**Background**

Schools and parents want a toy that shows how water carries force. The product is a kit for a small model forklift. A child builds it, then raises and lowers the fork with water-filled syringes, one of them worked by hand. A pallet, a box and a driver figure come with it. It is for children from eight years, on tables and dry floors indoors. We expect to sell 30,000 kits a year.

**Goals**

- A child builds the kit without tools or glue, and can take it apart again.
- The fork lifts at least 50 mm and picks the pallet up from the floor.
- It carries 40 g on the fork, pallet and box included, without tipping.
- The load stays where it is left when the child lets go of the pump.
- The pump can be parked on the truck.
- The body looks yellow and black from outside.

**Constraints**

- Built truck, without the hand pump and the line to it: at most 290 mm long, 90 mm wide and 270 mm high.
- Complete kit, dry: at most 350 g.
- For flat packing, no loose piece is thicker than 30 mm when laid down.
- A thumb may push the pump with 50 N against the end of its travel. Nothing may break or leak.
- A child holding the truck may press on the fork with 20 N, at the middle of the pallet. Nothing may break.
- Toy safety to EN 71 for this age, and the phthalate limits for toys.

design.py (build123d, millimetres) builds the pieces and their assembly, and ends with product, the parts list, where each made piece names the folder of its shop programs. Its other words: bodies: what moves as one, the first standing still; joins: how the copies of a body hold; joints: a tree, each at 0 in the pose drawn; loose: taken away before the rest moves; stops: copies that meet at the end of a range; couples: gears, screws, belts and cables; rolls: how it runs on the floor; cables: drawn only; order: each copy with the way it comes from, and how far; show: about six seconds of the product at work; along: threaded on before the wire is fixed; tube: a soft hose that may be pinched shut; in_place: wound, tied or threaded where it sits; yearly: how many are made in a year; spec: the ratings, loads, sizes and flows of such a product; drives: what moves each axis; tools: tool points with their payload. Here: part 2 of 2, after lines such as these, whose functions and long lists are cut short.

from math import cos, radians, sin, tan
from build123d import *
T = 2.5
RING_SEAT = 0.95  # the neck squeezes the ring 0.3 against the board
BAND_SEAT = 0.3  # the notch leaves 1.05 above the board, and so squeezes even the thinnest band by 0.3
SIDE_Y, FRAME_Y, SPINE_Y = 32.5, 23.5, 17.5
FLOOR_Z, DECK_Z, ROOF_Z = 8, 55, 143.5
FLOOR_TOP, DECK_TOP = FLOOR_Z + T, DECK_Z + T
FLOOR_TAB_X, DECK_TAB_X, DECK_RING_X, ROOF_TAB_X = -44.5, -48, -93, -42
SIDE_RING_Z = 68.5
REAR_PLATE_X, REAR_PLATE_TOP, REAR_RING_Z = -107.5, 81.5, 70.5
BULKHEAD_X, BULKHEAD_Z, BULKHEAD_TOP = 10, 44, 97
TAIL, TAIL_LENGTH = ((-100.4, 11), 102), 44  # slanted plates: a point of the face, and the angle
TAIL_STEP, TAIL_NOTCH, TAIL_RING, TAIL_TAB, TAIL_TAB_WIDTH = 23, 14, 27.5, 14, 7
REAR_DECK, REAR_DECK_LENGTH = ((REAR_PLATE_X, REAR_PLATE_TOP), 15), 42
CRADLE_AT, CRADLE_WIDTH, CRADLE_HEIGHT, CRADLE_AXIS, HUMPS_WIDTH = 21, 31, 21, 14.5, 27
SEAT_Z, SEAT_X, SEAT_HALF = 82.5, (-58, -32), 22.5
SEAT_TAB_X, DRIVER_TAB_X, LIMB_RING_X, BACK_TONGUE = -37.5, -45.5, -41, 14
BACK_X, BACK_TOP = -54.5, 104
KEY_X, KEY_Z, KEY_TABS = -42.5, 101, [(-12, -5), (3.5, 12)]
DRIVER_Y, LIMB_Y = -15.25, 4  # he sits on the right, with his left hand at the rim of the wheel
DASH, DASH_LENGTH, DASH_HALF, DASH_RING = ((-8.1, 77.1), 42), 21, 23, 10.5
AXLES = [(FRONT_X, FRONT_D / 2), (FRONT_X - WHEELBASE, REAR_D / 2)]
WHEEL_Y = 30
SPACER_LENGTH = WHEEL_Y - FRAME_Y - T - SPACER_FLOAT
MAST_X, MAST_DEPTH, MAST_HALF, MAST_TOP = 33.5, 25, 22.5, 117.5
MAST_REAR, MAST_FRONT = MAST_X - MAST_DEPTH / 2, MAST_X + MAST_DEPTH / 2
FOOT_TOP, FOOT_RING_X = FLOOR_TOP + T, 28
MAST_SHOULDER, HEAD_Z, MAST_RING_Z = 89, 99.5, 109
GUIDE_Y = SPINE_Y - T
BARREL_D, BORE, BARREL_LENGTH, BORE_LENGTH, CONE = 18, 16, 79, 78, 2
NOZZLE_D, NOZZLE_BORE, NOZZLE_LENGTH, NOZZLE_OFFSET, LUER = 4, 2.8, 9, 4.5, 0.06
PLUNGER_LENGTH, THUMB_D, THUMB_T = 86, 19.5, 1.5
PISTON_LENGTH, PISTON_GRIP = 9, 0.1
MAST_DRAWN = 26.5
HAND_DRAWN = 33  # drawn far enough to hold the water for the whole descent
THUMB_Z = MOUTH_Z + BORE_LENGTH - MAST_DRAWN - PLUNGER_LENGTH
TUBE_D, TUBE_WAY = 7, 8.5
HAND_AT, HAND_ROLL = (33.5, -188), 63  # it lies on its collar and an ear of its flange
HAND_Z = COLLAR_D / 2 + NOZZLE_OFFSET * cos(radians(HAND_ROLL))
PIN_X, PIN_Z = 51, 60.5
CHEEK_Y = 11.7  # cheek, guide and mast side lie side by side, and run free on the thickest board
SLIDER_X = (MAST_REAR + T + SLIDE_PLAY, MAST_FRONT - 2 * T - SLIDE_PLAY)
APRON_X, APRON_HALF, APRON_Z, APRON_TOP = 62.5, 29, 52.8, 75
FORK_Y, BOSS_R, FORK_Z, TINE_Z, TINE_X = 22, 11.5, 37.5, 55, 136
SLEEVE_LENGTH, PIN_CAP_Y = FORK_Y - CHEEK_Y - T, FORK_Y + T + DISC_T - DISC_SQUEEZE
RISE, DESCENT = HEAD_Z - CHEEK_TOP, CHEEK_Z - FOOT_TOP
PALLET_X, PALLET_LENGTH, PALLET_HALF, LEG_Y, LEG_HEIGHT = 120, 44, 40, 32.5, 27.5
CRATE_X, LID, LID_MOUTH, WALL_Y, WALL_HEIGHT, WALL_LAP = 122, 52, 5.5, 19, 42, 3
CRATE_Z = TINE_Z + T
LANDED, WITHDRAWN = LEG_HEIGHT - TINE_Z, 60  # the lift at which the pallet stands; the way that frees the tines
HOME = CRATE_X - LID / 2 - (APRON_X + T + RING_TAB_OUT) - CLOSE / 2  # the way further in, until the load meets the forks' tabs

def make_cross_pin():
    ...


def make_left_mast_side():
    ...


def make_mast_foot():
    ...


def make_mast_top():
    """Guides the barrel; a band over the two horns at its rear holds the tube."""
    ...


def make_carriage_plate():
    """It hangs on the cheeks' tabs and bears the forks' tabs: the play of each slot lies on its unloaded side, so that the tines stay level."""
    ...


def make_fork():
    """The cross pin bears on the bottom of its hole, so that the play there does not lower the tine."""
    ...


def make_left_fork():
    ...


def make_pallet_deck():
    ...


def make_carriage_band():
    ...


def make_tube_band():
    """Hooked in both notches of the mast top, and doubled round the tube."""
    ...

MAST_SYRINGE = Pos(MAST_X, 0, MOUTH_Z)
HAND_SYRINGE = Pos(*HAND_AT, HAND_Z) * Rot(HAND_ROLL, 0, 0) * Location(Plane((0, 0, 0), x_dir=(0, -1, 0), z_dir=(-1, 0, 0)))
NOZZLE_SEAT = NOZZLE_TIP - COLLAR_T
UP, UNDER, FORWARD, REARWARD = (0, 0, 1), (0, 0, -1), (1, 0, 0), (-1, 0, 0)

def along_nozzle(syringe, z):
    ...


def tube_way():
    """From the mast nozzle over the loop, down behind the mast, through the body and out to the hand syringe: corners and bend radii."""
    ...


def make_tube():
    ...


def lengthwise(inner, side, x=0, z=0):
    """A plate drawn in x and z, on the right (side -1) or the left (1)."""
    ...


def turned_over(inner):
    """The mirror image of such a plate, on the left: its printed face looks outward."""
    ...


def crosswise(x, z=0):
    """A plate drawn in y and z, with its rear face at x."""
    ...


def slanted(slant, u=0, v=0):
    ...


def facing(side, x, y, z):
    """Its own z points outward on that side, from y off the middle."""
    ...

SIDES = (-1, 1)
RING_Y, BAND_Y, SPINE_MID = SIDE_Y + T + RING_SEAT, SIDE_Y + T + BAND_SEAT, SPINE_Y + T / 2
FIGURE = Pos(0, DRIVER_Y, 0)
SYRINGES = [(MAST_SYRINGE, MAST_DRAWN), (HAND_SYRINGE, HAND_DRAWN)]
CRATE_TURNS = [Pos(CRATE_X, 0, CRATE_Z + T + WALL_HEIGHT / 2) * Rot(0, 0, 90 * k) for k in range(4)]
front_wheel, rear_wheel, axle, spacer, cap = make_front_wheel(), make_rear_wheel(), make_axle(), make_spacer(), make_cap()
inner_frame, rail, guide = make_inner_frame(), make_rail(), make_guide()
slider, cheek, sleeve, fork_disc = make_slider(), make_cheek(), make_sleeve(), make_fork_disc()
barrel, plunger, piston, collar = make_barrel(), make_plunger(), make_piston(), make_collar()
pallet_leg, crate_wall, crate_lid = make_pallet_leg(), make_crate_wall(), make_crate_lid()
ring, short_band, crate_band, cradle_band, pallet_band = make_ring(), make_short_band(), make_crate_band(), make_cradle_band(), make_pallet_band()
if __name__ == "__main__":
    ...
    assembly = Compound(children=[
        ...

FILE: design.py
        turned_over(SPINE_Y) * make_left_mast_side(),  # Left mast side-1
        *[crosswise(x) * rail for x in (MAST_REAR, MAST_FRONT - T)],  # Rail
        *[lengthwise(GUIDE_Y, s) * guide for s in SIDES],  # Guide
        Pos(0, 0, FLOOR_TOP) * make_mast_foot(),  # Mast foot-1
        Pos(0, 0, MAST_TOP) * make_mast_top(),  # Mast top-1
        *[crosswise(x) * slider for x in SLIDER_X],  # Slider
        *[lengthwise(CHEEK_Y, s) * cheek for s in SIDES],  # Cheek
        crosswise(APRON_X) * make_carriage_plate(),  # Carriage plate-1
        lengthwise(FORK_Y, -1) * make_fork(),  # Fork-1
        turned_over(FORK_Y) * make_left_fork(),  # Left fork-1
        facing(1, PIN_X, 0, PIN_Z) * make_cross_pin(),  # Cross pin-1
        *[facing(s, PIN_X, CHEEK_Y + T, PIN_Z) * sleeve for s in SIDES],  # Sleeve
        *[facing(s, PIN_X, FORK_Y + T, PIN_Z) * fork_disc for s in SIDES],  # Fork disc
        *[facing(1, x, 0, z) * axle for x, z in AXLES],  # Axle
        *[facing(s, x, WHEEL_Y - SPACER_LENGTH, z) * spacer for x, z in AXLES for s in SIDES],  # Spacer
        *[facing(s, AXLES[0][0], WHEEL_Y, AXLES[0][1]) * front_wheel for s in SIDES],  # Front wheel
        *[facing(s, AXLES[1][0], WHEEL_Y, AXLES[1][1]) * rear_wheel for s in SIDES],  # Rear wheel
        *[facing(s, x, WHEEL_Y + T, z) * cap for x, z in AXLES for s in SIDES],  # Cap
        *[facing(s, PIN_X, PIN_CAP_Y, PIN_Z) * cap for s in SIDES],  # Cap
        *[place * barrel for place, _ in SYRINGES],  # Barrel
        *[place * Pos(0, 0, BORE_LENGTH - drawn - PLUNGER_LENGTH) * plunger for place, drawn in SYRINGES],  # Plunger
        *[place * Pos(0, 0, BORE_LENGTH - drawn - PISTON_LENGTH) * piston for place, drawn in SYRINGES],  # Piston
        *[place * Pos(0, -NOZZLE_OFFSET, NOZZLE_SEAT) * collar for place, _ in SYRINGES],  # Collar
        Pos(0, 0, 0) * make_tube(),  # Tube-1
        Pos(PALLET_X, 0, TINE_Z) * make_pallet_deck(),  # Pallet deck-1
        *[lengthwise(LEG_Y, s, PALLET_X, TINE_Z) * pallet_leg for s in SIDES],  # Pallet leg
        *[turn * lengthwise(WALL_Y, -1) * crate_wall for turn in CRATE_TURNS],  # Crate wall
        *[Pos(CRATE_X, 0, z) * crate_lid for z in (CRATE_Z, CRATE_Z + T + WALL_HEIGHT)],  # Crate lid
        *[facing(s, DECK_RING_X, RING_Y, DECK_Z + T / 2) * ring for s in SIDES],  # Ring
        *[facing(s, x + T / 2, RING_Y, SIDE_RING_Z) * ring for x in (REAR_PLATE_X, BULKHEAD_X) for s in SIDES],  # Ring
        *[crosswise(REAR_PLATE_X - RING_SEAT, REAR_RING_Z) * Pos(s * SPINE_MID, 0) * ring for s in SIDES],  # Ring
        *[slanted(TAIL, TAIL_RING, T + RING_SEAT) * Pos(0, s * (FRAME_Y + T / 2)) * ring for s in SIDES],  # Ring
        *[slanted(DASH, DASH_RING, T + RING_SEAT) * Pos(0, s * SPINE_MID) * ring for s in SIDES],  # Ring
        *[crosswise(x, MAST_RING_Z) * Pos(s * SPINE_MID, 0) * ring for x in (MAST_REAR - RING_SEAT, MAST_FRONT + RING_SEAT) for s in SIDES],  # Ring
        *[Pos(x, s * SPINE_MID, z) * ring for x, z in ((FOOT_RING_X, FLOOR_TOP - RING_SEAT), (MAST_X, MAST_TOP + T + RING_SEAT)) for s in SIDES],  # Ring
        *[crosswise(x, FLOOR_TOP + T / 2) * ring for x in (MAST_REAR - RING_SEAT, MAST_FRONT + RING_SEAT)],  # Ring
        *[crosswise(APRON_X + T + RING_SEAT, PIN_Z) * Pos(s * (FORK_Y + T / 2), 0) * ring for s in SIDES],  # Ring
        Pos(BACK_X + T / 2, 0, DECK_Z - RING_SEAT) * ring,  # Ring-25
        FIGURE * Pos(LIMB_RING_X, LIMB_Y + T / 2, SEAT_Z - RING_SEAT) * ring,  # Ring-26
        slanted(DASH, DASH_RING, -RING_SEAT) * ring,  # Ring-27
        *[facing(s, x, BAND_Y, z + T / 2) * short_band for x, z in ((FLOOR_TAB_X, FLOOR_Z), (DECK_TAB_X, DECK_Z)) for s in SIDES],  # Short band
        *[Pos(ROOF_TAB_X, s * (SIDE_Y + T / 2), ROOF_Z + T + BAND_SEAT) * short_band for s in SIDES],  # Short band
        *[FIGURE * facing(s, KEY_X, LIMB_Y + T + BAND_SEAT, KEY_Z) * Rot(0, 0, 90) * short_band for s in SIDES],  # Short band
        *[slanted(REAR_DECK, CRADLE_AT, T + BAND_SEAT) * Pos(0, s * SPINE_MID) * cradle_band for s in SIDES],  # Cradle band
        crosswise(APRON_X + T + BAND_SEAT, PIN_Z) * Rot(0, 0, 90) * make_carriage_band(),  # Carriage band-1
        Pos(0, 0, MAST_TOP + T / 2) * make_tube_band(),  # Tube band-1
        *[Pos(PALLET_X, s * (LEG_Y + T / 2), TINE_Z + T + BAND_SEAT) * pallet_band for s in SIDES],  # Pallet band
        *[turn * Pos(-WALL_Y - T - BAND_SEAT, -WALL_Y - T / 2, 0) * Rot(0, 90, 0) * crate_band for turn in CRATE_TURNS],  # Crate band
    ])


def board(name, finish="MDF"):
    return {name: {"folder": name.lower().replace(" ", "_"), "material": "MDF", "finish": finish}}


def elastic(name, size):
    return {name: {"bought": f"elastic band {size}", "material": "rubber NR", "finish": "#7a35e0 rubber", "grams": 0.1}}


def copies(name, *numbers):
    return [f"{name}-{n}" for n in numbers]


def pair(name, first=1):
    return copies(name, first, first + 1)


def handed(name):
    return [f"{name}-1", f"Left {name.lower()}-1"]


def put(names, way=None, travel=20):
    return {"put": names, "from": way, "travel": travel} if way else {"put": names}


def stretched(names):
    return {"put": names, "in_place": "opened"}


def normal(slant):
    return [-sin(radians(slant[1])), 0, cos(radians(slant[1]))]


def each_side(names, travel=20):
    return [put([name], [0, s, 0], travel) for name, s in zip(names, SIDES)]


def water(d, through):
    return {"d": d, "finish": WATER, "through": through}


def water_in_barrel(syringe, drawn, plunger, way):
    return water(BORE - 1, [[body, list((syringe * Pos(0, 0, z)).position), way] for body, z in ((plunger, BORE_LENGTH - drawn), ("truck", BORE_LENGTH))])


def water_in_tube(steps=48):
    """The column of water from the face of one piston to the face of the other."""
    way, face = tube_way(), BORE_LENGTH + CONE / 2
    return water(NOZZLE_BORE - 0.8, [["carriage", list(along_nozzle(MAST_SYRINGE, face - MAST_DRAWN)), UP],
                                     *[["truck", list(way @ (k / steps)), list(way % (k / steps))] for k in range(steps + 1)],
                                     ["hand plunger", list(along_nozzle(HAND_SYRINGE, face - HAND_DRAWN)), FORWARD]])


YELLOW, BLACK = "#ffcc1a paint", "#38383a paint"  # printed on one face of the sheet before it is cut
WATER = "#8fd8e8 plastic"
SYRINGE = "syringe 10 ml, graduated to 12 ml, Luer slip, as water cylinder"
# Each ring, in turn, and the piece in whose neck it lies
RINGED = (["Main deck-1"] * 2 + ["Rear plate-1"] * 2 + ["Bulkhead-1"] * 2 + handed("Spine") + pair("Inner frame") + handed("Mast side") * 5
          + ["Mast foot-1"] * 2 + handed("Fork") + ["Seat back-1", "Left limbs-1", "Steering column-1"])
BANDED = ["Floor-1"] * 2 + ["Main deck-1"] * 2 + handed("Side panel") + ["Driver key-1"] * 2
LOAD = ["Pallet deck-1", *pair("Pallet leg"), *pair("Pallet band"), *copies("Crate wall", 1, 2, 3, 4), *pair("Crate lid"), *copies("Crate band", 1, 2, 3, 4)]

product = {
    "name": "Hydraulic forklift kit",
    "yearly": 30000,
    "pieces": {
        **board("Floor"), **board("Inner frame"), **board("Main deck"), **board("Spine", BLACK), **board("Rear plate", BLACK),
        **board("Tail plate", YELLOW), **board("Rear deck"), **board("Window frame"), **board("Bulkhead"), **board("Side panel", YELLOW),
        **board("Roof", BLACK), **board("Seat"), **board("Seat back", BLACK), **board("Driver"), **board("Driver key"),
        **board("Right limbs", YELLOW), **board("Left limbs"), **board("Dashboard", BLACK), **board("Steering column"),
        **board("Steering wheel", BLACK), **board("Mast side", BLACK), **board("Rail"), **board("Guide"), **board("Mast foot"),
        **board("Mast top", BLACK), **board("Slider"), **board("Cheek"), **board("Carriage plate"), **board("Fork", YELLOW),
        **board("Front wheel", BLACK), **board("Rear wheel", BLACK), **board("Pallet deck"), **board("Pallet leg"),
        **board("Crate wall"), **board("Crate lid"),
        **board("Left spine", BLACK), **board("Left side panel", YELLOW), **board("Left mast side", BLACK), **board("Left fork", YELLOW),
        "Axle": {"folder": "axle", "material": "beech", "finish": "beech"},
        "Cross pin": {"folder": "cross_pin", "material": "beech", "finish": "beech"},
        "Spacer": {"folder": "spacer", "material": "PP", "finish": "#f8ee30 plastic"},
        "Sleeve": {"folder": "sleeve", "material": "PP", "finish": "#f8ee30 plastic"},
        "Cap": {"folder": "cap", "material": "PP", "finish": "#f8ee30 plastic"},
        "Fork disc": {"folder": "fork_disc", "material": "foam", "finish": "#f0c800 foam"},
        "Collar": {"folder": "collar", "material": "foam", "finish": "#2c2c2c foam"},
        "Barrel": {"bought": SYRINGE, "material": "PP", "finish": "clear", "grams": 4.3},
        "Plunger": {"bought": SYRINGE, "material": "PP", "finish": "#dfe8f2 plastic", "grams": 3},
        "Piston": {"bought": SYRINGE, "material": "rubber NR", "finish": "#55555a rubber", "grams": 1.4},
        "Tube": {"bought": "soft PVC tube 7 x 3, 65 Shore A, phthalate-free", "material": "TPE", "finish": WATER, "tube": TUBE_D, "grams": 25},
        "Ring": {"bought": "ORING 6x2.5", "finish": "black rubber"},
        **elastic("Short band", "12 x 1.8, on a 24 tab"), **elastic("Crate band", "12 x 1.8, on a 28 tab"),
        **elastic("Cradle band", "12 x 1.8, on a 31 tab"), **elastic("Pallet band", "12 x 1.8, on a 34 tab"),
        **elastic("Carriage band", "12 x 1.8, on two tabs"), **elastic("Tube band", "12 x 1.8, doubled"),
    },
    "bodies": {
        "truck": ["Floor-1"],
        "carriage": [*pair("Slider"), *pair("Cheek"), "Carriage plate-1", *handed("Fork"), "Cross pin-1", *pair("Sleeve"), *pair("Fork disc"),
                     *pair("Cap", 5), *pair("Ring", 23), "Carriage band-1", "Plunger-1", "Piston-1"],
        "load": LOAD,
        "hand plunger": ["Plunger-2", "Piston-2"],
        # Wheels and spacers are free on their axle, between its caps, and the axle is free in the frames
        "front wheels": ["Axle-1", *pair("Spacer"), *pair("Front wheel"), *pair("Cap")],
        "rear wheels": ["Axle-2", *pair("Spacer", 3), *pair("Rear wheel"), *pair("Cap", 3)],
    },
    "joins": [
        # Rings and bands are stretched over the heads of the tabs and close in their necks
        *[[f"Ring-{n}", name, "snap"] for n, name in enumerate(RINGED, 1)],
        *[[f"Short band-{n}", name, "snap"] for n, name in enumerate(BANDED, 1)],
        *[[f"Cradle band-{n}", name, "snap"] for n, name in enumerate(handed("Spine"), 1)],
        *[[f"Pallet band-{n}", f"Pallet leg-{n}", "snap"] for n in (1, 2)],
        *[[f"Crate band-{n}", f"Crate wall-{n}", "snap"] for n in (1, 2, 3, 4)],
        *[["Carriage band-1", name, "snap"] for name in pair("Cheek")], ["Tube band-1", "Mast top-1", "snap"],
        # The band and the two rings are the catches that lock the carriage plate on the tabs of cheeks and forks
        *[[name, "Carriage plate-1", "snap"] for name in ("Carriage band-1", *pair("Ring", 23))],
        ["Steering wheel-1", "Steering column-1", "snap"],
        *[[name, "Axle-1", "press"] for name in pair("Cap")], *[[name, "Axle-2", "press"] for name in pair("Cap", 3)],
        *[[name, "Cross pin-1", "press"] for name in (*pair("Fork disc"), *pair("Cap", 5))],
        # The tube is stretched over each nozzle, and a foam collar over each end of the tube
        *[["Tube-1", name, "press"] for name in (*pair("Barrel"), *pair("Collar"))],
        *[[a, b, "press"] for a in pair("Crate lid") for b in copies("Crate wall", 1, 2, 3, 4)],
        ["Crate lid-1", "Pallet deck-1", "rests"],
    ],
    "joints": [
        {"name": "lift", "type": "slide", "on": "truck", "moves": "carriage", "at": [MAST_X, 0, THUMB_Z], "axis": UP, "range": [-DESCENT, RISE]},
        {"name": "pump", "type": "slide", "on": "truck", "moves": "hand plunger", "at": [*HAND_AT, HAND_Z], "axis": FORWARD, "range": [-DESCENT, RISE]},
        # The pallet only lies on the tines, and stays on the floor when they sink further or back out
        {"name": "pallet", "type": "slide", "on": "carriage", "moves": "load", "at": [PALLET_X, 0, TINE_Z], "axis": FORWARD, "range": [-HOME, WITHDRAWN], "loose": True},
        *[{"name": name, "type": "hinge", "on": "truck", "moves": f"{name}s", "at": [x, 0, z], "axis": [0, 1, 0]}
          for name, (x, z) in zip(("front wheel", "rear wheel"), AXLES)],
    ],
    "stops": [{"joint": "lift", "at": RISE, "between": ["Cheek-1", "Rail-2"]},
              {"joint": "lift", "at": -DESCENT, "between": ["Cheek-1", "Mast foot-1"]},
              {"joint": "pallet", "at": -HOME, "between": ["Crate lid-1", "Fork-1"]}],
    # Equal bores: the hand plunger drawn out by 1 mm sucks the fork up by 1 mm; pushed in, it lowers the fork.
    "couples": [{"follows": "lift", "drive": "pump", "ratio": 1, "cable": True}],
    # No electrics. The supply is the hand: one closed line with 17 ml of water, from the hand syringe through both nozzles and the
    # tube to the mast syringe, at -0.95 bar to 2.5 bar (a thumb's 50 N against the lower stop). It has no valve; the friction of the
    # two pistons, some 3 N each, holds the 0.6 N of carriage and load where they are left. These cables are the water
    "cables": [water_in_tube(), water_in_barrel(MAST_SYRINGE, MAST_DRAWN, "carriage", UP),
               water_in_barrel(HAND_SYRINGE, HAND_DRAWN, "hand plunger", REARWARD)],
    # The mast syringe is the lift's cylinder, and the hand at the pump its only control. Carriage and payload ask 1 N of it.
    # 201 mm2 of piston, less 3 N for its seal: 12 N at a suction of 0.75 bar, 16 N before the water parts
    "drives": [{"joint": "lift", "by": ["Barrel-1", "Plunger-1"], "rated": 12, "peak": 16, "speed": 40}],
    # Balance sets the payload: pallet and crate weigh 35 g. The truck tips onto the mast's toes from 63 g on a pallet that is
    # driven home, and from 50 g on one that is 25 further out
    "tools": [{"on": "Fork-1", "at": [PALLET_X, 0, TINE_Z], "payload_kg": 0.04}],
    "rolls": {"along": FORWARD, "wheels": [[f"{name.lower()}", f"{name}-{n}"] for name in ("Front wheel", "Rear wheel") for n in (1, 2)]},
    "order": [
        {"group": "figure", "steps": [put(["Driver-1"]), put(["Driver key-1"], [0, -1, 0]), *each_side(["Right limbs-1", "Left limbs-1"]),
                                      stretched(pair("Short band", 7)), {"put": ["Seat-1"], "path": [[0, 0, -9], [-20, 0, 0]]}, stretched(["Ring-26"])]},
        {"group": "cab", "steps": [put(["Main deck-1"]), put(handed("Spine"), UP, 60), put(["@figure"], UP, 60),
                                   put(["Seat back-1"], UP, 90), stretched(["Ring-25"])]},
        put(["@cab"]), put(pair("Inner frame"), UNDER, 60),
        put(["Rear plate-1"], REARWARD), stretched(pair("Ring", 7)),
        {"group": "ram", "steps": [put(["Barrel-1", "Plunger-1", "Piston-1"]), put(["Slider-1"], REARWARD), put(["Slider-2"], FORWARD),
                                   *each_side(pair("Cheek"))]},
        {"group": "dash", "steps": [put(["Dashboard-1"]), put(["Steering column-1"], normal(DASH)), stretched(["Ring-27"]),
                                    put(["Steering wheel-1"], normal(DASH))]},
        {"group": "mast", "steps": [put(["Mast foot-1"]), put(handed("Mast side"), UP), stretched(pair("Ring", 17)),
                                    put(["Rail-1"], REARWARD, 50), stretched([*pair("Ring", 13), "Ring-21"]), put(["@ram"], FORWARD, 40),
                                    put(["Rail-2"], FORWARD, 35), stretched([*pair("Ring", 15), "Ring-22"]), put(pair("Guide"), UP, 120),
                                    put(["Mast top-1"], UP, 90), stretched(pair("Ring", 19)),
                                    put(["@dash"], normal(DASH)), stretched(pair("Ring", 11))]},
        put(["@mast"], FORWARD, 50), put(["Bulkhead-1"], UP, 200),
        # The tube goes in while the hull is open below, behind and above, so that fingers lead it through bulkhead, main deck and rear plate.
        # Then the hand syringe is drawn full through it and bled, and with the forks at the top the free end goes on the mast's nozzle.
        put(["Barrel-2", "Plunger-2", "Piston-2"], UP, 40),
        {"put": ["Tube-1"], "in_place": "threaded"}, {"put": pair("Collar"), "along": "Tube-1"}, stretched(["Tube band-1"]),
        put(["Floor-1"], UNDER), put(["Tail plate-1"], normal(TAIL)), stretched(pair("Ring", 9)),
        put(["Rear deck-1"], normal(REAR_DECK), 30), stretched(pair("Cradle band")), put(["Window frame-1"], UP, 60),
        *each_side(handed("Side panel")), stretched([*copies("Ring", 1, 2, 3, 4, 5, 6), *copies("Short band", 1, 2, 3, 4)]),
        put(["Roof-1"], UP), stretched(pair("Short band", 5)),
        put(pair("Axle"), [0, -1, 0], 80), *each_side(pair("Spacer")), *each_side(pair("Spacer", 3)),
        *each_side(pair("Front wheel")), *each_side(pair("Rear wheel")), *each_side(pair("Cap")), *each_side(pair("Cap", 3)),
        put(["Cross pin-1"], [0, -1, 0], 70), *each_side(pair("Sleeve")), *each_side(handed("Fork")),
        {"put": ["Carriage plate-1"], "path": [[9, 0, 0], [0, 0, 40]]}, stretched([*pair("Ring", 23), "Carriage band-1"]),
        *each_side(pair("Fork disc")), *each_side(pair("Cap", 5)),
        {"group": "pallet", "steps": [put(["Pallet deck-1"]), put(pair("Pallet leg"), UNDER), stretched(pair("Pallet band"))]},
        put(["@pallet"], UP, 40),
        {"group": "corner", "steps": [put(["Crate wall-3"]), put(["Crate wall-2"], FORWARD), stretched(["Crate band-3"])]},
        {"group": "crate", "steps": [put(["Crate wall-1"]), put(["Crate wall-4"], REARWARD), stretched(["Crate band-1"]),
                                     put(["@corner"], [0, 1, 0]), stretched(copies("Crate band", 2, 4)),
                                     put(["Crate lid-1"], UNDER), put(["Crate lid-2"], UP)]},
        put(["@crate"], UP, 30),
    ],
    "show": [{"move": {"pump": LANDED}, "seconds": 0.8}, {"move": {"roll": -WITHDRAWN, "pallet": WITHDRAWN}, "seconds": 0.9},
             {"move": {"roll": HOME, "pallet": -HOME}, "seconds": 1.1}, {"move": {"pump": RISE}, "seconds": 1.4},
             {"move": {"roll": HOME + WITHDRAWN}, "seconds": 1.2}, {"move": {"pump": 0}, "seconds": 0.8}],
    "spec": {"grams": 255,
             "work": [{"drive": "pump", "by": "hand", "out": "lift", "travel": RISE + DESCENT, "newtons": 1}],
             "loads": [{"in": "Barrel-1", "bar": 2.5}, {"on": "Mast foot-1", "newtons": 50, "way": UNDER, "at": [MAST_X, 0, FOOT_TOP]},
                       *[{"on": name, "newtons": 10, "way": UNDER, "at": [PALLET_X, s * (FORK_Y + T / 2), TINE_Z]} for name, s in zip(handed("Fork"), SIDES)]],
             "flows": [{"of": "water", "bar": 2.5, "in": list(along_nozzle(HAND_SYRINGE, BORE_LENGTH - 4)),
                        "out": list(along_nozzle(MAST_SYRINGE, BORE_LENGTH - 4)), "bore": 2}]},
}
